Hello,

We supply survey sensors to builders of mapping systems. They now want the aircraft from us too, to fit out and sell as part of their own systems. Please design a fixed-wing drone that takes off and lands vertically. We expect to sell 100 a year, as a middle-priced product in its class.

It carries 3 kg. The sensor module is up to 100 mm wide and fixes with four M4 screws, 76 mm apart across the aircraft and 50 to 80 mm apart lengthwise. Its camera stands ahead on our own bracket and looks straight down. A 30 mm lens needs a free view to 25 degrees from vertical.

Many customers fly under a rule that caps take-off at 25 kg, payload included. We need 45 minutes of mapping at 20 m/s or more. Field chargers are for 44.4 V packs, and hover may draw 4.3 kW. Packs must change with the sensor left in place.

Span may not exceed 4 m. Taken apart for a van, no piece may be longer than 2.2 m or wider than 1 m. Two people should rig it in 15 minutes with hex keys at most.

It works in dry weather from -10 to 40 °C and stands in full sun. It must take 4 g in flight. It lands on rough grass, so nothing that turns may come within 120 mm of the ground. A touchdown at 1 m/s must not bend it.

The crew must be able to cut all motors from the aircraft and by radio, whatever the autopilot does. A loose stop wire must not cut them in flight.

The builder is a small-series shop for light sheet, formed and printed work. It has no laminating room, and the volume will not pay for steel injection tools.

Regards

The designer's answer:

## What the brief turns into

The 25 kg cap less 3 kg of payload leaves 22 kg for the empty aircraft. Without laminates I doubt that I can hold it, so wing, legs and drives are sized for 28.85 kg, or 283 N.

- **Hover:** 71 N per rotor, with 1.65 times that for control.
- **4 g:** 1,132 N of lift.
- **Touchdown at 1 m/s:** ½ × 28.85 × 1² = 14.4 J, or 3.6 J per leg on four legs and 7.2 J on two.

## How it leaves the ground

| Option | For | Against |
|---|---|---|
| Tilting rotors | fewer idle motors | a jammed tilt joint prevents a landing |
| Tail-sitter | no separate lift drive | 2.3 m tall on the grass, sensor turned through 90° |
| Four fixed lift rotors and a pusher | nothing tilts | about 2.7 kg of motors, propellers and controllers idle in cruise |

I take the third. The lift propellers are 660 mm. Hover needs 2.24 N m at 4,180 rpm: 4 × 2.24 × 438 rad/s = 3.9 kW at the shafts, about 4.36 kW from the packs, which is 0.06 kW over the limit. Power rises as diameter falls, so 610 mm would draw 4.7 kW. With 686 mm it would be 4.2 kW, but the peak would need 3.8 N m, and the motors give 3.7.

All four motors lean outward by 6°. The side force acts 675 mm from the middle and adds to the rotor's reaction, which about triples yaw authority for 0.5% of lift.

The pusher is 508 mm on an axis 395 mm up, so its tips pass 141 mm above the ground. A 559 mm propeller would pass at 115 mm. In a hard touchdown on two legs the tips come down to 123 mm, less 4 per degree of nose-up. The autopilot therefore brakes the pusher to a stop before each descent, and frees it only after the climb.

## Where the aircraft comes apart

The booms stand at ±630 mm. If they hung on the centre wing, that piece would be over 1.26 m wide. I put the seams at ±450 mm and hang the booms on the outer panels. The centre piece is then 900 mm wide, and the longest piece is a boom with its mounts, 1,956 mm.

The tail is an inverted V closed at its apex. It ties the boom ends together and steers pitch and yaw with two servos; a flat tailplane with a rudder on each fin needs three.

## The wing joint at 4 g

One panel has about 0.30 of the area: 340 N at 0.58 m gives 197 N m at the seam. The weight of panel and boom relieves about 60, leaving about 137 N m. The panel's own spar, a 25 × 2.3 aluminium tube, runs 197 mm into the centre spar: 137,000 / 854 mm³ = 160 MPa, against 240 at yield. But the 3° bend lies at the seam, and R100 strains it by 12.5/100 = 12.5%, against about 10% elongation. It must become R200. A 10 mm dowel, 103 mm behind it, takes the twist. A sprung latch catches the panel, and a hand screw into the dowel is the second lock.

## Thin skins that must not buckle

ABS skins of 0.8 mm on ribs alone have free widths over 100 mm. They would buckle at 3.7 × (0.8/100)² = 0.02% of strain, which the wing passes below 1 g. Foam lattices therefore back them. Free strips of 27 mm hold to 0.32%, against 0.24% at 4 g at the root. Between root and boom, where the ribs are glued to the spar, a skin 30 K hotter adds about 0.27% and buckles. There the foam must stay solid.

The deck of the centre wing is tighter. Its free strips are 29 mm over the spar and up to 37 mm ahead of the leads. At 1 mm they would be good for 0.44% and 0.26% if flat, and I estimate 0.47% at 4 g with the skin 30 K hotter. The deck is therefore 1.4 mm thick: 3.7 × (1.4/37)² = 0.53%. The hatches carry no bending and stay at 1 mm.

Outboard of the booms the ribs slide on the spars, so the skins can grow in the sun. Each aileron has 2.4 mm of end play and outgrows its opening by 0.045 mm/K: free for 53 K.

## Booms, mounts and legs

A boom is 50 × 0.8 aluminium tube. Peak thrust bends it by 117 N × 0.64 m = 75 N m. At the cable opening, its weakest section, that gives about 72 MPa.

Each leg pair is one 5 mm bow of 7075-T6, bent at R40: 5/85 = 5.9% of fibre strain, against 8% elongation. A brace low down stiffens it. Legs that taper from 34 to 28 mm would yield at about 5.1 J each, too little for a touchdown on two. They taper from 48 to 40 mm, 1.41 times as wide, and take 5.1 × 1.41 = 7.2 J. I estimate that they yield at 1.4 m/s on four legs and just at 1 m/s on two.

## Drives and surfaces

| Axis | Needs | Has |
|---|---|---|
| Lift rotor | 2.24 N m hover, 3.7 peak | 2.2 rated, 3.7 peak |
| Pusher | 65 A × 44.4 V × 0.85 / 785 rad/s = 3.1 N m peak | 2.5 N m rated, 3.2 peak; 80 A controller |
| Ruddervator | 414 Pa × 0.039 m² × 0.069 m × 0.3 (hinge coefficient, at 26 m/s) = 0.33 N m | 0.7 N m rated, 2 peak |
| Aileron | about 0.3 N m | the same servo |

Servo arm and horn are both 26 mm, so the surface follows one to one. Each lift controller lies on its mount's cast cover, in the rotor's wash.

## Pieces at 100 a year

| Family | Material | Process | What it asks |
|---|---|---|---|
| Pod, wing and tail skins | ABS | thermoformed, routed | half shells without undercuts |
| Cores | rigid foam | routed | one flat side |
| Frames, ribs, trays | plywood | laser | flat, with tenons |
| Root ribs, sockets, servo covers and frames | PA12 | powder-printed | no tools |
| Wing spars | aluminium 6061-T6 | bent | the 3° bend gives the dihedral |
| Booms | aluminium 6061-T6 | sawn, routed, drilled | plain tube |
| Saddles, latch housings | aluminium 6061-T6 | milled | worked from bar |
| Motor mounts and covers | A356 | investment-cast, machined | 1.6 mm walls |
| Bows | aluminium 7075-T6 | cut and bent | grain from foot to foot |
| Centre, outer and tail spars | carbon tube | bought | straight |

Motors, propellers, controllers, servos, packs, autopilot, radios and connectors are also bought. No made piece needs laminating or a steel injection tool.

## Current, signals and the stop

Two 15 Ah packs in parallel feed a peak of 4 × 54 + 65 = 281 A, 140 A each, through 150 A fuses. A 10 AWG pair runs to every motor controller. The lift pairs pass a plug at the seam, which mates as the wing slides on, and one at the boom. Two hoses link the nose probe to the air-data sensor.

A latching contactor feeds the motors. The hull button and the receiver's relay are normally open, with an input each. Either one cuts all five motors, while a broken stop wire cuts none. A resistor across each contact lets the contactor notice the break, and it then refuses to arm. The receiver is fed twice, by the autopilot and from ahead of the contactor, so the radio stop outlives the autopilot's 5 V. Servos and autopilot are fed ahead of the contactor, so the aircraft can still glide under control.

## Building it and opening it

The plywood skeleton is glued into the hull on the lower cores. Harness and upper cores follow, then the deck. The wired power tray and autopilot drop in from above. Wings are closed round their spars, and booms are bonded in a jig that sets the lean.

In the field the wings slide on, the booms are clamped, and the tail is pushed on, turned, joined at the apex and pinched. Packs lift out behind the sensor. The nose hatch's pins hold the top hatch, so the nose hatch opens first.

## Check against the brief

| Target | Verdict |
|---|---|
| 3 kg module, M4 pattern | met: slots 76 mm apart take 44.5 to 87.5 mm lengthwise, and the plate takes 104 mm of width |
| View to 25° | met with the lens within 5 mm of the glass; the feet lie outside it |
| 25 kg at take-off | **missed**: 28.85 kg; 24.95 kg on one pack, but points 3 and 4 add about 0.2 kg, which must be saved elsewhere, and the aircraft weighed, before it counts as under the cap. Question to the buyer: will one pack do under the cap, with flights about half as long? |
| 45 min at 20 m/s | to be tested: (30 Ah × 0.85 − 3.3 Ah for 2 min of hover) / 26 A = 51 min at about 24 m/s; missed on one pack |
| 44.4 V | met |
| 4.3 kW hover | **missed**: 4.36 kW estimated at full mass; it would take 0.3 kg less, or 1.1 kg less in 40 °C air, which costs 4% more power |
| Packs change with sensor aboard | met: they lift straight up, 266 mm behind the payload plate |
| Span 4 m | met: about 3.5 m |
| Pieces 2.2 × 1 m | met: 1.96 m and 0.90 m |
| Hex keys; 15 minutes | keys met: the pusher's propeller, whose M10 nut needs a spanner, stays on in the van; time to be tested |
| -10 to 40 °C, sun | to be tested after point 3: until then the wing skins inboard of the booms are at their buckling limit even in level flight in the sun |
| 4 g | **missed** in the sun: the wing skins buckle inboard of the booms. The rest to be tested: the spar tube, bend aside, holds at 160 of 240 MPa, and the centre deck is good for 0.53% of strain against 0.47% |
| 120 mm clearance | met: 141 mm standing; in a hard nose-up touchdown the tips come lower, but the pusher has been braked to a stop |
| 1 m/s touchdown | to be tested: by my estimate two legs just take all 14.4 J, with nothing in reserve, so they must first be widened |
| Independent stop | met: button and radio stop each have their own input, and neither needs the autopilot or its 5 V |
| Middle price | not costed |

These weak spots stay open. At full mass the lift motors hover 2% above their rated torque, until point 1 brings less mass or stronger motors. Losing one rotor in hover loses the aircraft; the buyer must say whether they want a second rotor on each mount against that. The manual keeps people clear wherever it hovers. Without a payload it needs about 2 kg of ballast. A stop wire that breaks in flight silences that stop until the next arming is refused, and in flight only the radio stop is within reach. Its relay needs a second lead, with its own input.

Four more points are still open, and the model below has no answer to them yet. All but the second hold up its release:

1. Save the 0.2 kg or so that points 3 and 4 add. Then work out where a further 1.1 kg can be saved, or which lift motors can turn propellers larger than 686 mm, to bring the hover under 4.3 kW at 40 °C too.
2. Settle the 25 kg question with the buyer.
3. Widen the spar's bend, and fill the wing cores inboard of the booms.
4. Widen the legs.

design.py (build123d, millimetres) builds the pieces and their assembly, and ends with product, the parts list, where each made piece names the folder of its shop programs. Its other words: bodies: what moves as one, the first standing still; joins: how the copies of a body hold; joints: a tree, each at 0 in the pose drawn; stops: copies that meet at the end of a range; loops: pins that close a linkage; springs: their two ends; cables: drawn only; order: each copy with the way it comes from, and how far; show: about six seconds of the product at work; carries: the load of its use; yearly: how many are made in a year; spec: the ratings, loads, sizes and flows of such a product; drives: what moves each axis; tools: tool points with their payload; balances: it walks, flies, swims or balances. Part 1 of 5:

FILE: design.py
import math
from functools import cache

from build123d import *

# Twin-boom VTOL aircraft: x along the span, y aft from the centre of the four lift rotors, z up from the floor.

# Layout
WING_Z = 446  # chord plane of the centre wing, where the pod's shells part
SEAM_X = 450
BOOM_X, BOOM_Z = 630, 395
ROTOR_Y = 675
CANT = 6  # the lift motors lean outward
DIHEDRAL = 3
TAIL_Y, TAIL_RISE = 1100, 450
ROTOR_ANGLES = (-51, -8, 32, -52)  # blades at rest: front left, rear left, front right, rear right
PUSHER_ANGLE = 39

# Joints and stock
BOND = 0.18  # glue line between two half shells
GLUE = 0.15  # glue line between a skin and what lies in it
SLIP = 0.2  # play of tubes and tenons in cut holes
RIB, PLY, THICK_PLY = 3, 4, 6  # plywood
CLEAR = {3: 3.4, 4: 4.5, 5: 5.5}  # clearance holes
TAPPING, PILOT = 2.9, 2.3  # thread-forming screw and its hole
TRIM_R = 2.5  # corners of routed openings

# Outer wing
PANEL, ROOT_CHORD, TIP_CHORD = 1290, 330, 180
HINGE_Y, HINGE_Z, HINGE_SHARE = 148, 4, 0.75  # the aileron's hinge line runs straight along the span
UPPER, UPPER_CREST, LOWER, LOWER_CREST = 0.084, 0.33, 0.04, 0.25  # aerofoil, in shares of the chord
SKIN = 0.8  # of wing, tail and control surfaces
ROOT_GAP = 3  # from the seam to the panel's skin, filled by the root rib
SPAR_Y, SPAR_Z, DOWEL_Z = 45, 6.5, 5.5
SPAR_D, SPAR_WALL, SPAR_STUB, SPAR_END, SPAR_BEND, SPAR_CHAMFER = 25, 2.3, 200, 480, 100, 1
OUTER_SPAR_D, OUTER_SPAR_WALL, OUTER_SPAR = 20, 1, (400, 840)
TIP_SPAR_D, TIP_SPAR_WALL, TIP_SPAR, TIP_SPAR_AT = 12, 1, (630, 1170), (72, 4.5)
CENTRE_SPAR_D, CENTRE_SPAR_WALL = 28.6, 1.6  # its bore of one inch takes the stubs
DOWEL_D, DOWEL, DOWEL_TIP, DOWEL_CHAMFER, DOWEL_LOCK = 10, (-30, 30), (6, 8), 0.5, 15  # the tip: diameter and length of its taper
DOWEL_TUBE_D, DOWEL_TUBE_WALL, DOWEL_TUBE_IN = 12, 1, 34
DOWEL_SOCKET, DOWEL_SPIGOT, LOCK_BOSS = (16, 46), 13, (9, 11.5)
AILERON = (460, 1160)
WING_RIBS = (640, 820)
BOOM_RIB_FRONT, WING_RIB_FRONT, TIP_RIB_FRONT = -52, 26, 58  # the cores' noses run on ahead of the ribs
CORE_START, CORE_WEB, CORE_PITCHES, CORE_R = 34, 3, (30, 45), 3.2  # the webs stand closer where the wing bends most
CORE_NOSE, CORE_LAP, CORE_TAILS, CORE_ROOM = 0.01, 8, {1: 0.9, -1: 0.8}, 2  # nose and tails in shares of the chord
AILERON_SERVO = 560
PLUG_DEPTH = 9  # of end fittings in a skin
WINGLET_WALL = 1.2
WINGLET = [  # z, leading edge, trailing edge, x of the middle, half thickness
    (-10, 11, 193, 5.5, 2.2), (2, 3, 203, 5.5, 4.6), (15, 14, 193, 7, 4.2), (30, 32, 176, 10.5, 3.5), (46, 48, 161, 14.5, 2.8), (58, 72, 138, 17, 1.4)]

# Pod and centre wing: sections along the span that fair the skin's inside.
# x, leading edge, trailing edge, height and its y, depth and its y; the pod is cut off at the firewall.
POD = [
    (0, -895, 545, 148, -330, 169, -160),
    (28, -868, 535, 146, -330, 169, -160),
    (58, -815, 480, 133, -315, 156, -165),
    (91, -725, 380, 112, -285, 133, -170),
    (120, -610, 290, 88, -240, 104, -170),
    (139, -490, 252, 66, -185, 74, -170),
    (154, -385, 238, 54, -130, 46, -165),
    (191, -290, 233, 43, -85, 29, -140),
    (266, -210, 231, 35, -45, 20, -98),
    (358, -149, 231, 30, -16, 15.5, -55)]
DECK_SKIN, HATCH_SKIN, HULL_SKIN = 1.4, 1, 1.7  # as the sheets come off the tools
HATCH_Y, HATCH_GAP = -350, 0.5
CHEEK_Y, CHEEK_SLOPE = -760, 8.5  # from here the nose hatch's seam climbs over the wing roots, to the top hatch's corners
CHEEK_TIP = -735  # the deck's cheeks end bluntly
FIREWALL_Y = 270
NOSE_FRAME_Y, MAIN_FRAME_Y, REAR_FRAME_Y = -660, 26, 135  # rear faces
FRAME_INSIDE, FRAME_WEB, FRAME_WEB_X, FRAME_BAR = 0.88, 28, 45, 18  # a frame's opening in shares of its outline
NOSE_STRIP_X, NOSE_STRIP_T = 180, 1.2
PROBE_POST, PROBE_POST_Y = (20, 9), -837
INNER_RIB_X, MID_RIB_X, MID_RIB_FRONT = 135, 292, -135
CENTRE_CORE, CENTRE_FRONTS, CENTRE_BACKS = (175, 428), (-295, -166, -95), {1: 197, -1: 178}  # the cores' ends; their front at the ends and the mid rib
CENTRE_WEBS, CENTRE_FAN, CENTRE_R = (-46, -23, -7, 14), 42, 5.2  # the webs beside the leads, and the widest pitch of those that fan out ahead of them
LEAD_LANES, LANE_DEPTH = (-23, -16, 23, 16), 10  # of the lift leads, from the wing plug's middle: plus and minus for the front, then for the rear
TENON, TENON_ZS = 24, (0, -28, -8)  # of pack frame, main frame and rear frame
SILL_W, SILL_GAP, SILL_R = 10, 1, 40
SEAL_W, SEAL_T = 4, 3  # foam, squeezed by a third when the hatch is shut
SIDE_SCREW = (86, -678)  # of the nose hatch
CATCH, CATCH_R, CATCH_Y = (18, 48), 6, -665  # the plate of its flush latch
CATCH_FLANGE, CATCH_T, CATCH_TONGUE, CATCH_TONGUE_Z = 4, 1.5, (12, 4), 104
GRIP, GRIP_DEPTH, GRIP_Y = (13, 6), 6, -678  # the finger's recess
KNOB_D, KNOB_Y = 10, -650  # the latch's push button
KNOB_L, KNOB_NECK, KNOB_FOOT, KNOB_TRAVEL, KNOB_PIN, KNOB_CHAMFER = 18, 6, 4, 3.2, (3, 18), 0.4
SIDE_BLOCK = ((70, 91), 42)  # its sides and its underside
HATCH_PIN_X, HATCH_PIN_L = 70, 16
TOP_SCREW = (58, 55)  # of the top hatch
HATCH_BLOCK, FORMER_DEPTHS = (18, 90), (22, 14)  # the block: its width and its underside
SIDE_SEAL, SIDE_SQUEEZE = (2, 12), 0.9  # foam tape
PACK, PACK_HANDLE, PACK_PLAY = (76, 195, 130), (20, 70, 22), 2  # 12-cell pack of 15 Ah
TRAY_Z, DIVIDER_H = -115, 124
STRAP_PITCH, STRAP_W, STRAP_T = 110, 20, 1.5
LONGERON_X, LONGERON = 52, (6, 16)
RAIL_W, RAIL_Z = 18, -15
POWER_TRAY_L, POWER_TRAY_SCREWS = 160, 120
AERIAL_SHELF_Y = (-810, -754)
BOARD, BOARD_R, BOARD_T, BOARD_AT, BOARD_HOLES, BOARD_LIFT = (130, 110), 4, 1.6, -22, (120, 100), 10
MAIN_SOCKET, MAIN_SOCKET_H, MAIN_SOCKET_SCREWS, MAIN_SOCKET_AT, MAIN_POLES = (40, 20), 20, 52, (36, 58), 18
CONTACTOR, CONTACTOR_HOLES, REGULATOR, REGULATOR_X = (64, 50, 26), (52, 38), (26, 50, 14), 81
SHELF_W, SHELF_Z, SHELF_TENON = 106, 32, 14
PILOT_CASE, PILOT_HOLES, DAMPERS, DAMPER = (50, 90, 26), (38, 76), (76, 76), 15
RADIO_AT, AERIAL_AT, AERIAL, DIPOLES = (95, 0), (88, -16), (12, 2), (62, 160)  # half waves at 2.4 GHz and 900 MHz
PAYLOAD_Z, PAYLOAD_HOLES, PAYLOAD_PLUG, PAYLOAD_SOCKET_X = -104, (116, 66), (20, 8), -114
PAYLOAD_TONGUE, PAYLOAD_NOSE, NOSE_BAND = 40, 76, -92  # the plate's tongue, its width behind that, and the top of the nose frame's band over it
PORT_Y, PORT_D, PORT_TOP, PANE = -703, 60, -95, (65, 2)  # the payload looks down through the belly, clear of the legs to 30 degrees aft
SWITCH_AT = (-120, -310)
PROBE_D, PROBE_Y, PROBE_L, PROBE_Z = 6, -950, 130, -10
STATIC_HOLES, BARB, BARB_AT, SENSOR_BARBS, AIRSPEED_Y = 24, (2.5, 8), 4, 10, -770  # for hoses of 4 x 2

# Wing latch and plug
LATCH_Y, LATCH_Z, LATCH_LIFT = 80, 2.5, 1.8
PIN_D, PIN_NECK, PIN_WAY = 6, 3, 6.6
SLIDER, SLIDER_T, SLIDER_HOLE, BUTTON = (15, 13), 5, 7.2, (6, 7)
LATCH_BODY, LATCH_SCREWS, LATCH_SCREW_UP, SUNK_D = (32, 27, 9), 23, 5, 6.8
SPRING_D, SPRING_WIRE, SPRING_L, SPRING_FREE = 4.8, 0.5, 8, 11.5
PLUG_Y, PLUG_Z, PLUG_PLATE, PLUG_FLOAT = -15, 6, (80, 20, 4), 0.6
# Combination D-sub 21WA4, shell size 4: flange, screws, rear body, the socket's nose, and the mated gap between the flanges
PLUG_FLANGE, PLUG_SCREWS, PLUG_BODY, PLUG_NOSE, PLUG_GAP = (69.3, 12.5, 1), 63.5, (57.7, 10.7, 10), (54.8, 7.9, 6), 6.35

# Legs
BOW_YS = (-480, 190)
BOW_TOP, BOW_SHOULDER, BOW_FOOT, BOW_SLOPE = 277, 59, 283, 55
BOW_T, PAD_T = 5, 2
BOW_R = 8 * BOW_T  # inside all four bends: 7075-T6 of this thickness is bent cold no tighter, and across the grain
EDGE_BREAK = 0.25  # of the legs' edges and the tubes' ends
BOW_W, SHOULDER_W, FOOT_W = 61, 48, 40  # widest where the screws pass; two legs alone take a touchdown at 1 m/s
LEG_SADDLE = (56, 46)
BOW_BOLTS, BOW_SEAT, BOW_RELIEF = (22, 20), 17, 2.4
BUSH_SEAT, BUSH_D, BUSH_HEAD, BUSH_THREAD, BUSH_CHAMFER = -139, 9, (14, 3), 17, 0.5
HARDPOINT = (84, 82)
BRACE_Z, BRACE_T, BRACE_W = 76, 2.5, 10
FAIRING_RS, FAIRING_W, FLARE_R = (8, 60), 28, 200  # the brace runs into each leg: radii above and below, its width there, and the radius by which it widens
FAIRING_LIP, BRACE_GLUE = 0.4, 0.1  # the fairings end in a lip, not in a feather edge
BRACE_SCREW, BRACE_SCREW_UP, BRACE_SUNK_D = 12, 3, 9  # a sunk screw M4 secures each bond

# Booms and motor mounts
BOOM_D, BOOM_WALL = 50, 0.8
SEAT_D, SLEEVE_BORE = BOOM_D + 0.1, BOOM_D + 0.4  # saddles are drawn shut; sleeves and sockets slide over the tube as drawn and painted
SADDLE_YS, SADDLE_T, SADDLE_SCREWS, LUG, CAP_BAND, CLAMP_GAP = (-35, 95), 9, 72, 9, 5, 1
TONGUE_W, TONGUE_TOP, TONGUE_SCREWS = 30, 19, (5, 14)
WAY, WAY_Y, RIB_WAY, RIB_WAY_Z = (19, 50), 4, (38, 12), 5.5  # cable openings between wing and boom, and in the boom ribs
COLLAR_TOP, BOOM_PLUG, TAIL_PLUG, TAIL_PLUG_Z = 31, (46, 14), (12, 8), -16
CABLE_SOCKET_L, CABLE_PLUG_L, CABLE_PLUG_IN = 18, 12, 8
MOUNT_W, MOUNT_END, MOUNT_NOSE, MOUNT_FLANK, MOUNT_CORNER = 72, 66, 24, 360, 8  # in plan: width, half length, and the radii of nose, rear flanks and rear corners
MOUNT_TOP, MOUNT_RIM, MOUNT_BOTTOM = 31.5, -29, -34  # from the boom's axis
MOUNT_DOME, MOUNT_EDGE, COVER_EDGE = 60, 5, 4.5  # radii of the shoulders and of the upper and lower edge
MOUNT_WALL, MOTOR_LAND, MOTOR_PAD = 1.6, (62, 1), (42, 4)  # diameter and height of the motor's seat; diameter and thickness under its screws
MOUNT_OPENINGS, MOUNT_OPENING_D, MOUNT_OPENING_Z = (-40, 0, 40), 22, 1.5
MOUNT_SCREW_YS, MOUNT_SCREW_Z = (-42, 18), -19
NOSE_OPENING, NOSE_OPENING_Z, NOSE_SLOT, NOSE_SLOT_Y = 25, -3, (28, 6), -52
SLEEVE_D, SLEEVE_L, SLEEVE_WAY, SLEEVE_BLEND, SLEEVE_PIN = 54, 36, 48, 1.2, (4, 55)
CAST_R = 0.8  # inside corners
COVER_LUG, COVER_PLAY, COVER_LAND = (8, 4.5), 0.1, 3  # the lugs: width and thickness; the thickness under the controller
ESC, ESC_FLANGE, ESC_HOLES, SUPPLY_PLUG, MOTOR_PLUG = (32, 70, 14), (50, 40, 3), (42, 30), (20, 9), (23, 9)

# Drives: bell diameter and height, stator diameter and stack, bolt circle of the base, propeller seat
LIFT_MOTOR = (72, 47, 62, 25, 30, 50)
CRUISE_MOTOR = (63, 62, 53, 40, 32, 84)
SHAFT_D, BEARING_D, BEARING_W = 8, 19, 6  # bearing 698
HUB_CIRCLE, HUB_T, HUB_PILOT, HUB_PLATE = 20, 9, 4, 3
PUSHER_HUB, PUSHER_BORE, PUSHER_WASHER = (42, 22), 10, 4
STANDOFF, STANDOFF_PITCH, MOTOR_PLATE = (10, 70), 56, 4
COWL_L, COWL_MOUTH, COWL_WALL = 150, 42, 1.1
COWL_SCREWS, COWL_SCOOP, COWL_LUG = ((72, 40), (80, -70)), 4.5, 3
SINK, SINK_Z, SINK_BASE, SINK_BOSS, SINK_ROOM = (64, 52, 39), -109, 3.5, 8, 1.5  # the cruise controller's heat sink
FINS, FIN_T, FIN_PITCH, CRUISE_WAY = 8, 1.2, 8, (62, 38)  # the way: place and diameter of the firewall's side openings
# Blades: radius, chord, thickness, pitch angle
LIFT_BLADE = [(8, 22, 7, 0), (22, 27, 7, 8), (45, 44, 6.5, 20), (75, 59, 6, 22), (110, 63, 5.4, 18), (150, 59, 4.7, 14),
              (190, 52, 4, 11), (230, 44, 3.3, 9), (270, 35, 2.6, 8), (305, 26, 2, 7), (324, 17, 1.5, 6), (330, 8, 1.2, 6)]
PUSHER_BLADE = [(9, 22, 12, 12), (34, 29, 12, 26), (62, 41, 10, 30), (95, 45, 8, 24), (130, 43, 6.5, 18), (165, 37, 5, 14),
                (200, 29, 4, 12), (230, 21, 3, 10), (250, 15, 2.2, 9), (254, 10, 1.8, 9)]

# Tail
TAIL_CHORD, TAIL_HALF, TAIL_CREST = 230, 11.5, 0.3
TAIL_SKIN = (36, 748)
TAIL_SPAR_Y, TAIL_SPAR_D, TAIL_SPAR_WALL, TAIL_SPAR = 58, 12, 1, (28, 757)
TAIL_HINGE_Y, RUDDERVATOR = 161, (165, 725)
TAIL_RIBS, TAIL_RIB_FRONT = (300, 590), 44
TAIL_SERVO = 445
SOCKET_WALL, CONE_WALL, SOCKET_Y, SOCKET_DEPTH = 2.8, 1.5, (-20, 250), 115
BAYONET_Y, BAYONET_TURN, BAYONET_PIN = 95, 20, 4
PINCH_YS, PINCH_X, PINCH_LUG, PINCH_NUT = (-8, 78), -31.5, (12, 16), (7.2, 3)  # the lugs: diameter and height; the nut's pocket
SLIT, SLIT_END, SLIT_RELIEF = 3, 100, (2, -12)  # the cross cut at its end: width, and how far it reaches
TAIL_WAY_Y = 132
APEX_YS, APEX_SCREWS, APEX_DROP = (40, 125), 13, 25

# Control surfaces and their servos
HINGE_D, COVE, HINGE_LUG, HINGE_FUNNEL = 2.5, 6, 7, 4.4
END_GAP, END_PLAY = 2.4, 1.2  # at each end: an aileron outgrows its opening by 0.045 a kelvin, and is free until 53 K above the gluing temperature
WIRE_PAST, WIRE_LEG, WIRE_BEND, WIRE_POINT, WIRE_SLOT = 10, 10, 3, 0.9, 2.8
ARM, ARM_T, ROD = 26, 3, 75  # servo arm and horn are equally long: the surface follows the servo one to one
SERVO, SERVO_NOSE, SERVO_TOP, SERVO_EARS, SERVO_EAR_X = (15, 35.5, 32), 8, 6, (-11.2, 30.7), 12
BAY_X, BAY_Y, BAY_SCREWS, BAY_FRAME_T = (-50, 17), (-20, 40), ((-45.5, 12.5), (-13, 33)), 4
BALL_W, ROD_END = 6, 21  # rod end M3

# Worked out
TAIL_SLOPE = math.degrees(math.atan2(TAIL_RISE, BOOM_X))
BOOM_END, TAIL_BOOM = ROTOR_Y - MOUNT_END, (ROTOR_Y + MOUNT_END, TAIL_Y + SOCKET_DEPTH)
SLEEVE_END, SLEEVE_PIN_Y = MOUNT_END + SLEEVE_L, MOUNT_END + SLEEVE_L / 2
LEG_FRAME_Y = BOW_YS[0] + HARDPOINT[1] / 2 + PLY
SILL_END, FORMER_Y = HATCH_Y - HATCH_GAP, HATCH_Y - 2 * SILL_GAP
TOP_HATCH_END = REAR_FRAME_Y - PLY / 2  # the top hatch reaches to the middle of the rear frame and of the inner ribs
PACK_FRAME_Y = MAIN_FRAME_Y - PLY - PACK[1] - PACK_PLAY
PACK_Y, POWER_Y, PILOT_Y = ((a + b - PLY) / 2 for a, b in ((PACK_FRAME_Y, MAIN_FRAME_Y), (HATCH_Y + PLY, PACK_FRAME_Y), (MAIN_FRAME_Y, REAR_FRAME_Y)))  # the middles of the three bays
POWER_Z = RAIL_Z + THICK_PLY / 2
TAIL_L = math.hypot(BOOM_X, TAIL_RISE)
PUSHER_Z = BOOM_Z - WING_Z
PACK_X = (PACK[0] + RIB) / 2
BAY_W = PACK_X + PACK[0] / 2 + 2.5  # half width of the packs' bay, between the rails
RAIL_X = BAY_W + RAIL_W / 2
IN_POD = Pos(0, 0, WING_Z)
AT_SEAM = Pos(SEAM_X, 0, WING_Z)
SEAM_TO_WING = Pos(ROOT_GAP, 0, SPAR_Z) * Rot(0, -DIHEDRAL, 0) * Pos(0, 0, -SPAR_Z)
IN_WING = AT_SEAM * SEAM_TO_WING  # the right panel; x runs out along it
IN_TAIL = Pos(-BOOM_X, TAIL_Y, BOOM_Z) * Rot(0, -TAIL_SLOPE, 0)  # the left panel; x runs up to the apex
BOOM_S = (BOOM_X - SEAM_X - ROOT_GAP) / math.cos(math.radians(DIHEDRAL))  # the boom's station in the panel
BOOM_RIBS = (BOOM_S - (TONGUE_W + THICK_PLY) / 2, BOOM_S + (TONGUE_W + THICK_PLY) / 2)
LOW = (Align.CENTER, Align.CENTER, Align.MIN)
HIGH = (Align.CENTER, Align.CENTER, Align.MAX)


# ---------------------------------------------------------------- the faired surfaces

def wing_row(x):
    chord = ROOT_CHORD + (TIP_CHORD - ROOT_CHORD) * x / PANEL
    lead = HINGE_Y - HINGE_SHARE * chord
    return x, lead, lead + chord, UPPER * chord, lead + UPPER_CREST * chord, LOWER * chord, lead + LOWER_CREST * chord


def tail_row(x):
    return x, 0, TAIL_CHORD, TAIL_HALF, TAIL_CREST * TAIL_CHORD, TAIL_HALF, TAIL_CREST * TAIL_CHORD


def faired(rows, u, mirrored=False):
    """The row at u on the cubic B-spline that the rows control, as a batten would fair them."""
    k = max(min(int(u), len(rows) - 2), 0)
    t = u - k
    beyond = lambda a, b: [2 * q - p for p, q in zip(a, b)]
    before = rows[k - 1] if k else (-rows[1][0], *rows[1][1:]) if mirrored else beyond(rows[1], rows[0])
    after = rows[k + 2] if k + 2 < len(rows) else beyond(*rows[-2:])
    weights = ((1 - t) ** 3, 3 * t ** 3 - 6 * t * t + 4, -3 * t ** 3 + 3 * t * t + 3 * t + 1, t ** 3)
    return [sum(w * v for w, v in zip(weights, column)) / 6 for column in zip(before, rows[k], rows[k + 1], after)]


def pod_station(u):
    """The pod's section at u, which runs from -len(POD) at the left seam to len(POD) at the right one."""
    x, *rest = faired([*POD, (SEAM_X, *wing_row(0)[1:])], abs(u), mirrored=True)
    return math.copysign(x, u), *rest


def where(inside, low, high):
    """The last value from low toward high at which inside() holds."""
    for _ in range(36):
        middle = (low + high) / 2
        low, high = (middle, high) if inside(middle) else (low, middle)
    return low


@cache
def pod_row(x):
    return pod_station(math.copysign(where(lambda u: pod_station(u)[0] < abs(x), 0, len(POD) + 1), x))


def rise(row, y, side):
    """How far the skin's inside stands off the chord plane, above (side 1) or below (side -1)."""
    height, crest = row[3:5] if side > 0 else row[5:7]
    v, c = ((q - row[1]) / (row[2] - row[1]) for q in (y, crest))
    return BOND / 2 + (height * (v / c) ** 0.5 * ((1 - v) / (1 - c)) ** (0.5 * (1 - c) / c) if 0 < v < 1 else 0)


def normal(rows, x, y, side):
    slope = lambda dx, dy: (rise(rows(x + dx), y + dy, side) - rise(rows(x - dx), y - dy, side)) / 0.1
    return Vector(-slope(0.05, 0), -slope(0, 0.05), side).normalized()


def level(rows, x, y, side, off=-GLUE):
    """z of the surface that lies off outside the skin's inside."""
    return side * (rise(rows(x), y, side) + off / abs(normal(rows, x, y, side).Z))


def on_pod(x, y, side, off):
    """A place on the pod's skin, with z pointing outward."""
    way = normal(pod_row, x, y, side)
    return Plane(Vector(x, y, side * rise(pod_row(x), y, side)) + way * off, Vector(1, 0, 0) - way * way.X, way).location


def spot(row, t, side):
    """From the leading edge (t = 0) to the trailing edge (t = 1), in steps that close up toward both."""
    y = row[1] + (row[2] - row[1]) * (1 - math.cos(3 * t)) / (1 - math.cos(3))
    return Vector(row[0], y, side * rise(row, y, side))


def skin_line(rows, u, side, wall, flat=True, count=28):
    """Points along a skin's inside and outside at one station, and the ways outward at its two rims."""
    def outward(t):
        span = (spot(rows(u + 1e-3), t, side) - spot(rows(u - 1e-3), t, side)).normalized()
        chord = Vector(0, 0, side * (1 - 2 * t)) if t in (0, 1) else spot(rows(u), t + 1e-4, side) - spot(rows(u), t - 1e-4, side)
        return span.cross(chord.normalized()).normalized() * side

    in_plane = lambda v: Vector(0, v.Y, v.Z) / (1 - v.normalized().X ** 2) if flat else v
    inside = [spot(rows(u), k / count, side) for k in range(count + 1)]
    aft = outward(1)
    ways = [*(outward(k / count) for k in range(count)), outward(1 - 0.1 / count) + aft * 0.4, aft / 0.8]  # the last two bevel the trailing edge
    return inside, [p + in_plane(w) * wall for p, w in zip([*inside, inside[-1]], ways)], (in_plane(ways[0]), in_plane(aft))


def curve(points):
    return Edge.make_spline([Vector(p) for p in points], parameters=list(range(len(points))))


def loop(*runs):
    """A closed outline: a curve through each run of points, and straight lines from run to run."""
    edges = []
    for run, following in zip(runs, [*runs[1:], runs[0]]):
        edges += [curve(run)] if len(run) > 2 else [Edge.make_line(*run)] if len(run) == 2 else []
        edges.append(Edge.make_line(run[-1], following[0]))
    return Wire(edges)


def half_shell(rows, stations, side, wall, straight=True):
    lines = [skin_line(rows, u, side, wall, straight or u in (stations[0], stations[-1])) for u in stations]
    return Solid.make_loft([loop(inside, outside[-1:], outside[-2::-1]) for inside, outside, _ in lines])


@cache
def pod_shell(side, wall):
    return half_shell(pod_station, [k / 3 for k in range(-3 * len(POD), 3 * len(POD) + 1)], side, wall, straight=False)


def panel_shell(panel, side):
    x0, x1 = panel["ends"]
    return half_shell(panel["rows"], [x0 + (x1 - x0) * k / 4 for k in range(5)], side, SKIN)


def aerofoil(panel, x):
    """The outside of a panel at x."""
    upper, lower = (skin_line(panel["rows"], x, side, SKIN)[1] for side in (1, -1))
    return loop(upper[:-1], upper[-1:], lower[-1:], lower[-2::-1])


def rib_line(rows, x, front=None, back=None):
    """(y, z) along the top and back along the bottom of what fits in the skins at x; nose and tail stop short of the glue beads."""
    row = rows(x)
    front = where(lambda y: rise(row, y, -1) < 3, row[1], row[6]) if front is None else front
    back = where(lambda y: rise(row, y, 1) + rise(row, y, -1) > 6, row[4], row[2]) if back is None else back
    start, end = (where(lambda t: spot(row, t, 1).Y < y, 0, 1) for y in (front, back))
    ys = [spot(row, start + (end - start) * k / 20, 1).Y for k in range(21)]
    return [(y, level(rows, x, y, 1)) for y in ys], [(y, level(rows, x, y, -1)) for y in ys[::-1]]


def rib_face(rows, x, front=None, back=None):
    return Face(loop(*rib_line(rows, x, front, back)))


def plug(rows, x0, x1):
    """What fills a panel from x0 to x1."""
    return Solid.make_loft([loop(*([(x, y, z) for y, z in run] for run in rib_line(rows, x))) for x in (x0, x1)], ruled=True)


def windows(rows, x, spans, web=4):
    """Lightening windows that follow a rib's outline."""
    faces = []
    for y0, y1 in spans:
        top, bottom = ([(y, level(rows, x, y, side) - side * web) for y in (y0 + (y1 - y0) * k / 4 for k in range(5))] for side in (1, -1))
        face = Face(loop(bottom, top[::-1]))
        faces.append(face.fillet_2d(min(6, *(0.35 * (a[1] - b[1]) for a, b in zip(top, bottom))), face.vertices()))
    return faces


def frame_line(y, thickness, side, half=None, rim=6):
    """(x, z) across the pod, along the inside of one shell, for a frame whose rear face lies at y."""
    least = lambda x: min(side * level(pod_row, x, q, side) for q in (y - thickness, y))
    half = half or beam(y, thickness, side * rim)
    shares = (k / 14 if half == RIB_INSIDE else math.sin(math.pi * k / 28) for k in range(-14, 15))  # the steps close up where the shell turns down to its rim
    return [(half * share, side * least(half * share)) for share in shares]


def beam(y, thickness, z):
    """Half the pod's inner width at height z."""
    side = 1 if z > 0 else -1
    return where(lambda x: min(rise(pod_row(x), q, side) for q in (y - thickness, y)) > abs(z), 0, SEAM_X)


def patch(surface, xs, ys, z):
    """The room between a surface z(x, y) and the level z, over a rectangle."""
    spread = lambda ends, count=8: [ends[0] + (ends[1] - ends[0]) * k / count for k in range(count + 1)]
    return Solid.make_loft([loop([(x, y, surface(x, y)) for y in spread(ys)], [(x, ys[1], z), (x, ys[0], z)]) for x in spread(xs, 24 if xs[1] - xs[0] > 100 else 8)])


def about(middle, size):
    return middle - size / 2, middle + size / 2


def slice_y(y0, y1):
    return Solid.make_box(4 * SEAM_X, y1 - y0, 2 * SEAM_X, Plane((-2 * SEAM_X, y0, -SEAM_X)))


def mirrored(part):
    with BuildPart() as other:
        add(part)
        mirror(about=Plane.YZ, mode=Mode.REPLACE)
    return other.part


def tube(d, wall, length):
    with BuildPart() as piece:
        with BuildSketch():
            Circle(d / 2)
            Circle(d / 2 - wall, mode=Mode.SUBTRACT)
        extrude(amount=length)
    return piece.part


# ---------------------------------------------------------------- pod shells

LATCH_X = SEAM_X - THICK_PLY - (SLIDER_T + 0.2) / 2
BUTTON_HOLE, SWITCH_HOLE, LOCK_HOLE = 12, 7.2, LOCK_BOSS[0] + 1


def make_hull():
    with BuildPart() as hull:
        add(pod_shell(-1, HULL_SKIN))
        add(slice_y(-1000, FIREWALL_Y - GLUE), mode=Mode.INTERSECT)
        with Locations([(0, y, BUSH_SEAT) for y in BOW_YS]), GridLocations(*BOW_BOLTS, 2, 2):
            Cylinder((BUSH_D + SLIP) / 2, 50, mode=Mode.SUBTRACT)
        with Locations((0, PORT_Y, PORT_TOP)):
            Cylinder(PORT_D / 2, 70, mode=Mode.SUBTRACT)
        with Locations((0, HINGE_Y)), GridLocations(2 * (SEAM_X - DOWEL_LOCK), 0, 2, 1):
            Cylinder(LOCK_HOLE / 2, 50, mode=Mode.SUBTRACT)
        with Locations((-LATCH_X, LATCH_Y), (LATCH_X, LATCH_Y)):
            Cylinder(BUTTON_HOLE / 2, 50, mode=Mode.SUBTRACT)
        with Locations(on_pod(*SWITCH_AT, -1, 0)):
            Cylinder(SWITCH_HOLE / 2, 10, mode=Mode.SUBTRACT)
        with Locations(Location((0, PROBE_Y, PROBE_Z), (-90, 0, 0))):
            Cylinder((PROBE_D + SLIP) / 2, PROBE_L, align=LOW, mode=Mode.SUBTRACT)
    return hull.part


DECK_NOTCH = (INNER_RIB_X + HATCH_GAP, TOP_HATCH_END + HATCH_GAP)


def seam_z(y):
    """The height of the nose hatch's seam."""
    return max(0, y - CHEEK_Y) * math.tan(math.radians(CHEEK_SLOPE))


def upper_shell_to(y, gap, wall):
    """The upper shell from the nose hatch's seam to y, with the seam drawn back by gap."""
    tip, back = CHEEK_TIP - gap, HATCH_Y - gap
    with BuildPart() as shell:
        with BuildSketch(Plane.YZ):
            with BuildLine():
                Polyline((tip, -1), (tip, seam_z(tip) + gap), (back, seam_z(back) + gap), (back, SEAM_X), (y, SEAM_X), (y, -1), close=True)
            make_face()
        extrude(amount=2 * SEAM_X, both=True)
        add(pod_shell(1, wall), mode=Mode.INTERSECT)
    return shell.part


def make_deck():
    """Its two cheeks run forward under the nose hatch, and carry the wing roots."""
    half, end = DECK_NOTCH
    with BuildPart() as deck:
        add(upper_shell_to(FIREWALL_Y - GLUE, 0, DECK_SKIN))
        with BuildSketch():
            with Locations((0, end)):
                Rectangle(2 * half, end - HATCH_Y + SILL_W, align=(Align.CENTER, Align.MAX))
                with GridLocations(2 * (half - TRIM_R), 0, 2, 1):
                    Circle(TRIM_R)  # room for the top hatch's corners
        extrude(amount=SEAM_X, mode=Mode.SUBTRACT)
    return deck.part


def make_top_hatch():
    """Lifts straight off the three bays: power, packs and avionics."""
    with BuildPart() as hatch:
        add(pod_shell(1, HATCH_SKIN))
        with Locations((0, HATCH_Y)):
            Box(2 * INNER_RIB_X, TOP_HATCH_END - HATCH_Y, SEAM_X, align=(Align.CENTER, Align.MIN, Align.MIN), mode=Mode.INTERSECT)
        with Locations([on_pod(s * TOP_SCREW[0], TOP_SCREW[1], 1, 0) for s in (-1, 1)]):
            Cylinder(CLEAR[3] / 2, 10, mode=Mode.SUBTRACT)
    return hatch.part


def make_right_nose_strip():
    """Laps the seam between hull and deck along the centre wing's leading edge"""
    def section(x):
        (upper, lower), (upper_in, lower_in) = ([skin_line(pod_row, x, side, -off, count=56)[1][:7] for side in (1, -1)] for off in (GLUE, GLUE + NOSE_STRIP_T))
        return loop(upper[::-1], lower, lower_in[::-1], upper_in)

    end = SEAM_X - THICK_PLY - 1
    with BuildPart() as strip:
        add(Solid.make_loft([section(NOSE_STRIP_X + (end - NOSE_STRIP_X) * (k / 16) ** 1.5) for k in range(17)]))
    return strip.part


def make_left_nose_strip():
    return mirrored(make_right_nose_strip())


SIDE_SCREWS = [(s * SIDE_SCREW[0], SIDE_SCREW[1]) for s in (-1, 1)]


def catch_outline(more):
    with BuildSketch() as outline:
        with Locations((0, CATCH_Y)):
            RectangleRounded(CATCH[0] + 2 * more, CATCH[1] + 2 * more, CATCH_R + more)
    return outline.face()


def make_hatch():
    with BuildPart() as hatch:
        add(upper_shell_to(PROBE_Y, HATCH_GAP, HATCH_SKIN))
        extrude(catch_outline(SLIP), amount=SEAM_X, mode=Mode.SUBTRACT)
        with Locations([on_pod(*at, 1, 0) for at in SIDE_SCREWS]):
            Cylinder(CLEAR[3] / 2, 10, mode=Mode.SUBTRACT)
    return hatch.part


def cowl_section(t, inset):
    """From the pod's section at the firewall (t = 0) to the round mouth behind the motor (t = 1)."""
    half = where(lambda x: pod_row(x)[2] > FIREWALL_Y, 0, SEAM_X)
    runs = []
    for side, turn in ((1, (155, 25)), (-1, (-155, -25))):
        run = []
        for k in range(17):
            x = half * math.sin(math.pi * (k - 8) / 16) * 0.5 + half * (k - 8) / 16
            edge = Vector(x, 0, side * rise(pod_row(x), FIREWALL_Y, side) * (0 < k < 16) - PUSHER_Z)
            edge += edge.normalized() * (DECK_SKIN + HULL_SKIN) / 2
            angle = math.radians(turn[0] + (turn[1] - turn[0]) * k / 16) if side > 0 else math.radians(155 + 230 * k / 16)
            p = edge * ((1 - t) ** 2 + 2 * t * (1 - t) * 0.82) + Vector(math.cos(angle), 0, math.sin(angle)) * COWL_MOUTH * t * t
            run.append(p - p.normalized() * inset + Vector(0, COWL_L * t, 0))
        runs.append(run)
    return Wire([curve(runs[0]), curve(runs[1][::-1])])


def make_cowl():
    """Its origin lies on the pusher's axis, at the firewall. Its screws lie at the bottom of four scoops."""
    lugs = [Location((s * x, 0, z - PUSHER_Z), (-90, 0, 0)) for x, z in COWL_SCREWS for s in (-1, 1)]
    with BuildPart() as room:
        add(Solid.make_loft([cowl_section(t / 6, COWL_WALL) for t in range(7)]))
        with Locations(lugs):
            Cylinder(COWL_SCOOP + COWL_WALL, 2 * COWL_L, mode=Mode.SUBTRACT)
    with BuildPart() as cowl:
        add(Solid.make_loft([cowl_section(t / 6, 0) for t in range(7)]))
        add(room.part, mode=Mode.SUBTRACT)
        with Locations(lugs):
            Cylinder(CLEAR[3] / 2, 4 * COWL_LUG, mode=Mode.SUBTRACT)
            with Locations((0, 0, COWL_LUG)):
                Cylinder(COWL_SCOOP, COWL_L, align=LOW, mode=Mode.SUBTRACT)
        with BuildSketch(Plane.XY.offset(-COWL_MOUTH / 2)):
            RectangleRounded(SINK[0] + 2 * SINK_ROOM, 2 * (SINK[1] + SINK_ROOM), 2 * SINK_ROOM)  # the heat sink's fins stand out here
            with Locations((0, 82)), GridLocations(15, 0, 5, 1):
                SlotOverall(40, 8, rotation=90)  # the motor's cooling air
        extrude(amount=-100, mode=Mode.SUBTRACT)
    return cowl.part


# ---------------------------------------------------------------- frames, ribs and trays of the pod

SILL_Z = SILL_GAP + RIB
HOOP_TOP = round(level(pod_row, 0, NOSE_FRAME_Y, 1)) - 6
HATCH_PIN_Z = round(level(pod_row, HATCH_PIN_X, FORMER_Y, 1)) - 11
SINK_SCREWS = [(s * (SINK[0] - SINK_BOSS) / 2, -SINK_BOSS / 2) for s in (-1, 1)]
RIB_INSIDE = INNER_RIB_X - PLY / 2


def longeron_notches():
    with BuildSketch() as notches:
        with Locations([(x, TRAY_Z - LONGERON[1] / 2 + 1) for x in (-LONGERON_X, LONGERON_X)]):
            Rectangle(LONGERON[0] + SLIP, LONGERON[1] + 2 + SLIP)
    return notches.sketch


def make_probe_post():
    """Stands on the hull's floor and holds the probe's rear end."""
    with BuildPart() as post:
        add(patch(lambda x, y: level(pod_row, x, y, -1), about(0, PROBE_POST[0]), about(PROBE_POST_Y, PROBE_POST[1]), PROBE_Z + PROBE_D))
        with Locations(Location((0, PROBE_POST_Y, PROBE_Z), (90, 0, 0))):
            Cylinder((PROBE_D + SLIP) / 2, 2 * PROBE_POST[1], mode=Mode.SUBTRACT)
    return post.part


def cheek_line(y):
    """(x, z) up the inside of the right cheek to the sill, for a frame whose rear face lies at y."""
    top = seam_z(y - PLY) - SILL_Z - GLUE
    return [(beam(y, PLY, z) - 2 * GLUE, z) for z in (top * k / 4 for k in range(1, 5))]


def other_side(run):
    return [(-x, z) for x, z in run[::-1]]


def make_nose_frame():
    """The payload's camera passes forward through it; its band holds the tongue of the payload plate, and its hoop that of the hatch's latch."""
    line, cheek = frame_line(NOSE_FRAME_Y, PLY, -1, rim=SILL_Z + 5), cheek_line(NOSE_FRAME_Y)
    hoop = line[-1][0] - SILL_W - 6
    with BuildPart() as frame:
        with BuildSketch():
            with Locations((0, -SILL_Z - 1)):
                Ellipse(hoop, HOOP_TOP + SILL_Z + 1)
            add(Face(loop(line, cheek, other_side(cheek))))
            with Locations((0, -8)):
                Ellipse(hoop - 14, HOOP_TOP - 14, mode=Mode.SUBTRACT)
            with Locations((0, NOSE_BAND)):
                Rectangle(2 * hoop, HOOP_TOP, align=(Align.CENTER, Align.MAX))
            add(slots([(0, PAYLOAD_Z + PLY / 2, PAYLOAD_TONGUE + SLIP, PLY + SLIP), (0, CATCH_TONGUE_Z, *(size + 2 * SLIP for size in CATCH_TONGUE))]), mode=Mode.SUBTRACT)
            add(Face(loop(line, [(2 * hoop, 0), (2 * hoop, 2 * HOOP_TOP)], [(-2 * hoop, 2 * HOOP_TOP), (-2 * hoop, 0)])), mode=Mode.INTERSECT)
        extrude(amount=PLY, dir=(0, 0, 1))
    return frame.part


def make_leg_frame():
    with BuildPart() as frame:
        with BuildSketch():
            line, cheek = frame_line(LEG_FRAME_Y, PLY, -1, rim=SILL_Z + 5), cheek_line(LEG_FRAME_Y)
            arm = line[-1][0] - 18
            inside = [(cheek[-1][0] - SILL_W, cheek[-1][1]), (arm, -SILL_Z), (arm - 14, -60), (BAY_W, -95), (BAY_W, TRAY_Z)]
            add(Face(loop(line, cheek, *([corner] for corner in (*inside, *other_side(inside))), other_side(cheek))))
            add(longeron_notches(), mode=Mode.SUBTRACT)
        extrude(amount=PLY, dir=(0, 0, 1))
    return frame.part


def whole_frame(y, thickness, half=None):
    return Face(loop(frame_line(y, thickness, -1, half), frame_line(y, thickness, 1, half)[::-1]))


def ring_frame(y, bars, half=None):
    """A hoop round the pod with bars across it, each (x0, x1, z0, z1) on the right side."""
    outline = whole_frame(y, PLY, half)
    with BuildSketch() as ring:
        add(outline)
        add(Face(loop(*([(x * FRAME_INSIDE, z * FRAME_INSIDE) for x, z in frame_line(y, PLY, side, half)[::-side]] for side in (-1, 1)))), mode=Mode.SUBTRACT)
        for x0, x1, z0, z1 in bars:
            with Locations([(s * (x0 + x1) / 2, (z0 + z1) / 2) for s in (-1, 1)]):
                Rectangle(x1 - x0, z1 - z0)
        add(outline, mode=Mode.INTERSECT)
        add(longeron_notches(), mode=Mode.SUBTRACT)
    return ring.sketch


def upright(top):
    """A bar that stands on the keel; it carries a longeron."""
    return *about(FRAME_WEB_X, FRAME_WEB), -SEAM_X, top


RAIL_BAR = (0, SEAM_X, *about(RAIL_Z, FRAME_BAR))
RAIL_SLOTS = [(s * RAIL_X, RAIL_Z, RAIL_W, THICK_PLY) for s in (-1, 1)]
SHELF_SLOTS = [(s * FRAME_WEB_X, SHELF_Z + RIB / 2, SHELF_TENON, RIB) for s in (-1, 1)]


def slots(places):
    with BuildSketch() as holes:
        for x, z, width, height in places:
            with Locations((x, z)):
                Rectangle(width + SLIP, height + SLIP)
    return holes.sketch


def make_hatch_frame():
    """Between the two hatches; the pins of the nose hatch pass through it."""
    with BuildPart() as frame:
        with BuildSketch():
            add(ring_frame(HATCH_Y + PLY, [RAIL_BAR, upright(TRAY_Z + 10), (INNER_RIB_X - FRAME_BAR / 2, SEAM_X, -SEAM_X, SEAM_X)]))
            add(slots([*RAIL_SLOTS, (PAYLOAD_SOCKET_X, RAIL_Z, *PAYLOAD_PLUG)]), mode=Mode.SUBTRACT)
            with Locations((-HATCH_PIN_X, HATCH_PIN_Z), (HATCH_PIN_X, HATCH_PIN_Z)):
                Circle(2.15, mode=Mode.SUBTRACT)
        extrude(amount=PLY, dir=(0, 0, 1))
    return frame.part


def rib_frame(y, tenon_z, bars, holes):
    """A frame between the inner ribs, with tenons into them."""
    with BuildPart() as frame:
        with BuildSketch():
            add(ring_frame(y, bars, RIB_INSIDE))
            with Locations((-RIB_INSIDE, tenon_z), (RIB_INSIDE, tenon_z)):
                Rectangle(2 * PLY, TENON)
            add(slots(holes), mode=Mode.SUBTRACT)
            with Locations([(s * RIB_INSIDE, seal_top(RIB_INSIDE, y) - SIDE_SEAL[1] - 1) for s in (-1, 1)]):
                Rectangle(2 * SIDE_SEAL[0] + SLIP, 3 * SIDE_SEAL[1], align=(Align.CENTER, Align.MIN), mode=Mode.SUBTRACT)  # the side seals pass here
        extrude(amount=PLY, dir=(0, 0, 1))
    return frame.part


def make_pack_frame():
    """Its two uprights stop the packs going forward."""
    return rib_frame(PACK_FRAME_Y, TENON_ZS[0], [RAIL_BAR, upright(TRAY_Z + RIB + PACK[2])], RAIL_SLOTS)


def make_main_frame():
    """Its two uprights stop the packs going aft."""
    return rib_frame(MAIN_FRAME_Y, TENON_ZS[1], [RAIL_BAR, upright(SHELF_Z + FRAME_BAR / 2)], RAIL_SLOTS + SHELF_SLOTS)


def make_rear_frame():
    """Open in the middle, so that a key reaches the firewall's screws."""
    return rib_frame(REAR_FRAME_Y, TENON_ZS[2], [upright(TRAY_Z + 10), (*about(AERIAL_AT[0], FRAME_BAR), -SEAM_X, SEAM_X), (0, AERIAL_AT[0], *about(SHELF_Z + RIB / 2, FRAME_BAR))], SHELF_SLOTS)


def make_firewall():
    with BuildPart() as wall:
        with BuildSketch():
            add(whole_frame(FIREWALL_Y, THICK_PLY, beam(FIREWALL_Y, THICK_PLY, 3)))
            with Locations((0, PUSHER_Z)):
                Circle(18, mode=Mode.SUBTRACT)
                with GridLocations(STANDOFF_PITCH, STANDOFF_PITCH, 2, 2):
                    Circle(CLEAR[4] / 2, mode=Mode.SUBTRACT)
                with GridLocations(2 * CRUISE_WAY[0], 0, 2, 1):
                    Circle(CRUISE_WAY[1] / 2, mode=Mode.SUBTRACT)
            with Locations((0, 32)):
                RectangleRounded(104, 66, 22, mode=Mode.SUBTRACT)
            with Locations((-88, -2), (88, -2)):
                Circle(22, mode=Mode.SUBTRACT)
            with Locations([(x, SINK_Z + z) for x, z in SINK_SCREWS]):
                Circle(CLEAR[4] / 2, mode=Mode.SUBTRACT)
            with Locations([(s * x, z) for x, z in COWL_SCREWS for s in (-1, 1)]):
                Circle(PILOT / 2, mode=Mode.SUBTRACT)
        extrude(amount=THICK_PLY, dir=(0, 0, 1))
    return wall.part


FORMER_FOOT = seam_z(FORMER_Y) + SILL_Z + GLUE


def arch_line(rim):
    """(x, z) along the inside of the nose hatch's rear end, above the height rim."""
    half = beam(FORMER_Y, PLY, rim)
    return [(x, min(level(pod_row, x, y, 1) for y in (FORMER_Y - PLY, FORMER_Y))) for x in (half * k / 14 for k in range(-14, 15))]

def make_hatch_former():
    line = arch_line(FORMER_FOOT + 3)
    inside = [(0.88 * x, FORMER_FOOT + 0.75 * (z - line[0][1])) for x, z in line[::-1]]
    with BuildPart() as former:
        with BuildSketch():
            add(Face(loop(line, [(line[-1][0], FORMER_FOOT)], inside, [(line[0][0], FORMER_FOOT)])))
            with Locations((-HATCH_PIN_X, HATCH_PIN_Z), (HATCH_PIN_X, HATCH_PIN_Z)):
                Circle(2.05, mode=Mode.SUBTRACT)
        extrude(amount=PLY, dir=(0, 0, 1))
    return former.part


TOP_FORMER_Y = HATCH_Y + 2 * PLY + HATCH_GAP


def top_former(y, depth, pins):
    """Keeps the top hatch in shape, and centres it between the side seals."""
    line = [(x, min(level(pod_row, x, q, 1) for q in (y - PLY, y))) for x in ((RIB_INSIDE - SIDE_SEAL[0] - 1) * k / 12 for k in range(-12, 13))]
    with BuildPart() as former:
        with BuildSketch():
            add(Face(loop(line, [(x, z - depth) for x, z in line[::-1]])))
            for x in pins:
                with Locations((x, HATCH_PIN_Z)):
                    Circle(CLEAR[4] / 2, mode=Mode.SUBTRACT)
        extrude(amount=PLY, dir=(0, 0, 1))
    return former.part


def make_front_top_former():
    """The pins of the nose hatch hold it down."""
    return top_former(TOP_FORMER_Y, FORMER_DEPTHS[0], (-HATCH_PIN_X, HATCH_PIN_X))


def make_middle_top_former():
    return top_former(PACK_Y, FORMER_DEPTHS[1], ())


def seal_top(x, y):
    return level(pod_row, x, y, 1, SIDE_SQUEEZE)


def make_right_side_seal():
    """Stuck along an inner rib; the top hatch presses its upper edge down and aside."""
    def section(y):
        xs, low = (RIB_INSIDE - SIDE_SEAL[0], RIB_INSIDE), seal_top(RIB_INSIDE, y) - SIDE_SEAL[1] + 1
        return Wire.make_polygon([*((x, y, seal_top(x, y)) for x in xs), *((x, y, low) for x in xs[::-1])])

    with BuildPart() as seal:
        add(Solid.make_loft([section(TOP_FORMER_Y + (REAR_FRAME_Y - TOP_FORMER_Y) * k / 16) for k in range(17)]))
    return seal.part


def make_left_side_seal():
    return mirrored(make_right_side_seal())


@cache
def sill_edge(low, high):
    """In plan, the curve within which a layer from low to high above the hatch's seam fits in the skins."""
    tip = where(lambda y: min(rise(pod_row(0), y, side) for side in (1, -1)) < SILL_Z, POD[0][1], CHEEK_Y)
    ys = [tip + (HATCH_Y + SILL_W - tip) * (1 - math.cos(math.pi * k / 40)) for k in range(1, 21)]
    right = [(min(beam(y, 0, seam_z(y) + up) for up in (low, high)), y) for y in ys]
    return curve([*other_side(right), (0, tip), *right])


SILL_LAYERS = {"sill": (-SILL_Z, -SILL_GAP), "seal": (-SILL_GAP, SEAL_T - SILL_GAP), "hatch sill": (SILL_GAP, SILL_Z)}
SILL_RUN = (SILL_END - CHEEK_Y) / math.cos(math.radians(CHEEK_SLOPE)) - 1  # along the slope


def sill_lines(layer):
    """In plan, a layer's outer and inner edge. The skin leans inward, so the lower sill reaches in as far as the hatch's."""
    def run(of, off):
        edge = sill_edge(*SILL_LAYERS[of])
        return [edge.position_at(t) + edge.tangent_at(t).cross(Vector(0, 0, -off)) for t in (0.5 + 0.2 * k / 24 + 0.3 * (k / 24) ** 3 for k in range(-24, 25))]

    outer, inner = (SILL_GAP + 1, SILL_GAP + 1 + SEAL_W) if layer == "seal" else (GLUE, SILL_W)
    return run("sill" if layer == "sill" else "hatch sill", outer), run("hatch sill", inner)[::-1]


def sill_kink(layer):
    """(y, z) where the middle of a layer turns upward, and its inner radius there."""
    low, high = SILL_LAYERS[layer]
    return (CHEEK_Y - (low + high) / 2 * math.tan(math.radians(CHEEK_SLOPE / 2)), (low + high) / 2), SILL_R - high


def sill(layer):
    """A horseshoe along the hatch's seam, bent up where the seam climbs."""
    (low, high), (kink, radius) = SILL_LAYERS[layer], sill_kink(layer)
    end = Vector(CHEEK_Y, 0) + Vector(SILL_RUN, kink[1]).rotate(Axis.Z, CHEEK_SLOPE)
    with BuildPart() as horseshoe:
        with BuildSketch(Plane.YZ):
            add(strip([(PROBE_Y, kink[1]), kink, (end.X, end.Y)], radius, high - low))
        extrude(amount=SEAM_X, both=True)
        extrude(Face(loop(*sill_lines(layer))), amount=SEAM_X, both=True, mode=Mode.INTERSECT)
    return horseshoe.part


def make_sill():
    return sill("sill")


def make_hatch_sill():
    return sill("hatch sill")


def make_hatch_seal():
    return sill("seal")


def make_arch_seal():
    """On the hatch frame; the hatch's former presses on it."""
    arch = curve(arch_line(FORMER_FOOT + 4))
    run = lambda off: [arch.position_at(k / 28) + arch.tangent_at(k / 28).cross(Vector(0, 0, off)) for k in range(29)]
    with BuildPart() as seal:
        extrude(Face(loop(run(1.5), run(1.5 + SEAL_W)[::-1])), amount=SEAL_T, dir=(0, 0, 1))
    return seal.part


def screw_block(xs, ys, underside, screw_at):
    """Glued to a frame's hoop; its insert takes a hatch screw."""
    with BuildPart() as block:
        add(patch(lambda x, y: level(pod_row, x, y, 1), xs, ys, underside))
        with Locations(on_pod(*screw_at, 1, 0)):
            Cylinder(2, 2 * 6, mode=Mode.SUBTRACT)
            Cylinder(CLEAR[3] / 2, 2 * 12, mode=Mode.SUBTRACT)
    return block.part


# The nose hatch's flush latch. The hatch slides aft onto its pins and the latch plate's tongue, and its slope presses the button down until that springs up into the plate.
# To open it, the button is pressed and the hatch drawn forward by the recess.
ON_KNOB = on_pod(0, KNOB_Y, 1, HATCH_SKIN - 0.1)  # the button's top
KNOB_WAY, SPRING_CUP = KNOB_D + 3 * SLIP, (SPRING_D + 0.4, 3)
KNOB_PIN_AT = Pos(0, (KNOB_NECK + KNOB_PIN[0]) / 2 + SLIP, KNOB_FOOT - KNOB_L + KNOB_PIN[0] / 2) * Rot(0, 90, 0)  # the cross pin lies in the button's neck, and stops it both ways
KNOB_SPRING_Z = SPRING_CUP[1] - KNOB_L - SPRING_L


def under_hatch(off, xs, ys, z):
    return patch(lambda x, y: level(pod_row, x, y, 1, off), xs, ys, z)


def make_latch_plate():
    """Glued into the hatch from below, flush with its skin."""
    xs, ys = (about(middle, size + 4 * CATCH_FLANGE) for middle, size in zip((0, CATCH_Y), CATCH))
    floor, lug_end = CATCH_TONGUE_Z - CATCH_TONGUE[1] / 2, NOSE_FRAME_Y - PLY - HATCH_GAP
    with BuildPart() as flange:
        add(under_hatch(-GLUE, xs, ys, floor))
        extrude(catch_outline(CATCH_FLANGE), amount=SEAM_X, mode=Mode.INTERSECT)
    with BuildPart() as plate:
        add(under_hatch(HATCH_SKIN, xs, ys, floor))
        extrude(catch_outline(0), amount=SEAM_X, mode=Mode.INTERSECT)
        add(flange.part)
        with BuildPart(mode=Mode.SUBTRACT):
            add(under_hatch(-GLUE - CATCH_T, xs, ys, 0))
            with Locations((0, lug_end, floor)):
                Box(CATCH[0] - 2, lug_end - GRIP_Y + GRIP[1], SEAM_X, align=(Align.CENTER, Align.MAX, Align.MIN), mode=Mode.SUBTRACT)
        with BuildSketch(Plane.XZ.offset(-lug_end)):
            with Locations((0, CATCH_TONGUE_Z)):
                Rectangle(*CATCH_TONGUE)
        extrude(amount=-PLY)
        chamfer(plate.edges(Select.LAST).group_by(Axis.Y)[-1], 0.8)
        with BuildSketch(Plane(on_pod(0, GRIP_Y, 1, HATCH_SKIN))):
            SlotOverall(*GRIP)
        extrude(amount=GRIP_DEPTH, both=True, mode=Mode.SUBTRACT)
        with Locations(ON_KNOB):
            Hole(KNOB_WAY / 2, 2 * CATCH_T + HATCH_SKIN)
    return plate.part


def make_latch_block():
    """Glued to the nose frame's hoop; it guides the button, whose cross pin is glued in at both ends"""
    foot = (ON_KNOB * Pos(0, 0, KNOB_SPRING_Z)).position
    with BuildPart() as block:
        add(under_hatch(-GLUE - CATCH_T - HATCH_GAP, about(0, KNOB_PIN[1]), (NOSE_FRAME_Y, round(foot.Y + KNOB_D / 2 + 4)), round(foot.Z - 3)))
        with Locations(ON_KNOB):
            Hole(KNOB_WAY / 2, -KNOB_SPRING_Z)
        with Locations(ON_KNOB * KNOB_PIN_AT):
            Cylinder((KNOB_PIN[0] + SLIP) / 2, 2 * KNOB_PIN[1], mode=Mode.SUBTRACT)
    return block.part


def make_latch_button():
    """Its top lies on z = 0; the spring seats in its foot."""
    with BuildPart() as button:
        Cylinder(KNOB_D / 2, KNOB_L, align=HIGH)
        chamfer(button.edges().group_by(Axis.Z)[-1], KNOB_CHAMFER)
        with BuildSketch(Plane.XY.offset(KNOB_FOOT - KNOB_L)):
            Circle(KNOB_D)
            Circle(KNOB_NECK / 2, mode=Mode.SUBTRACT)
        extrude(amount=KNOB_PIN[0] + KNOB_TRAVEL, mode=Mode.SUBTRACT)
        with Locations((0, 0, -KNOB_L)):
            Cylinder(SPRING_CUP[0] / 2, SPRING_CUP[1], align=LOW, mode=Mode.SUBTRACT)
    return button.part


def make_right_side_block():
    return screw_block(SIDE_BLOCK[0], (SIDE_SCREW[1] - 7, NOSE_FRAME_Y - PLY), SIDE_BLOCK[1], SIDE_SCREW)


def make_left_side_block():
    return mirrored(make_right_side_block())


def make_right_hatch_block():
    return screw_block(about(TOP_SCREW[0] - 1, HATCH_BLOCK[0]), (MAIN_FRAME_Y, TOP_SCREW[1] + 8), HATCH_BLOCK[1], TOP_SCREW)


def make_left_hatch_block():
    return mirrored(make_right_hatch_block())


def tube_holes(rear=DOWEL_TUBE_D):
    with BuildSketch() as holes:
        with Locations((SPAR_Y, SPAR_Z)):
            Circle((CENTRE_SPAR_D + SLIP) / 2)
        with Locations((HINGE_Y, DOWEL_Z)):
            Circle((rear + SLIP) / 2)
    return holes.sketch


def make_inner_rib():
    x = INNER_RIB_X + PLY / 2
    with BuildPart() as rib:
        with BuildSketch():
            add(rib_face(pod_row, x, HATCH_Y + PLY, FIREWALL_Y - 45))
            add(tube_holes(), mode=Mode.SUBTRACT)
            add(slots([(y - PLY / 2, z, PLY, TENON) for y, z in zip((PACK_FRAME_Y, MAIN_FRAME_Y, REAR_FRAME_Y), TENON_ZS)]), mode=Mode.SUBTRACT)
            add(windows(pod_row, x, ((-328, -195), (-160, -88), (-72, 2), (168, 205)), 13), mode=Mode.SUBTRACT)
        extrude(amount=PLY / 2, both=True)
    return rib.part


def make_mid_rib():
    x = MID_RIB_X + RIB / 2
    with BuildPart() as rib:
        with BuildSketch():
            add(rib_face(pod_row, x, MID_RIB_FRONT))  # the cores' noses pass ahead of it
            add(tube_holes(), mode=Mode.SUBTRACT)
            add(windows(pod_row, x, ((-125, -58), (-50, 18), (72, 130)), 6), mode=Mode.SUBTRACT)
        extrude(amount=RIB / 2, both=True)
    return rib.part


SEAM_SCREWS = [(LATCH_Y + s * LATCH_SCREWS / 2, LATCH_Z + LATCH_SCREW_UP) for s in (-1, 1)]
SEAM_COUNTERSINKS = [Pos(*at) * Rot(turn, 0, 0) * Pos(0, 0, THICK_PLY / 2) for turn in (0, 180) for at in SEAM_SCREWS]  # on both faces: it serves left and right


def make_seam_rib():
    with BuildPart() as rib:
        with BuildSketch():
            add(rib_face(pod_row, SEAM_X))
            add(tube_holes(DOWEL_SPIGOT), mode=Mode.SUBTRACT)
            with Locations((PLUG_Y, PLUG_Z)):
                RectangleRounded(*(size + 3 * PLUG_FLOAT for size in PLUG_FLANGE[:2]), 2, mode=Mode.SUBTRACT)
            with Locations((LATCH_Y, LATCH_Z)):
                Circle(PIN_WAY / 2, mode=Mode.SUBTRACT)
        extrude(amount=THICK_PLY / 2, both=True)
        with Locations(SEAM_COUNTERSINKS):
            CounterSinkHole(CLEAR[3] / 2, SUNK_D / 2, THICK_PLY, 90)
    return rib.part


def make_longeron():
    with BuildPart() as bar:
        Box(*LONGERON, REAR_FRAME_Y - LEG_FRAME_Y + PLY, align=LOW)
    return bar.part


def make_centre_spar():
    return tube(CENTRE_SPAR_D, CENTRE_SPAR_WALL, 2 * SEAM_X)


def make_dowel_tube():
    return tube(DOWEL_TUBE_D, DOWEL_TUBE_WALL, 2 * (SEAM_X - DOWEL_TUBE_IN))
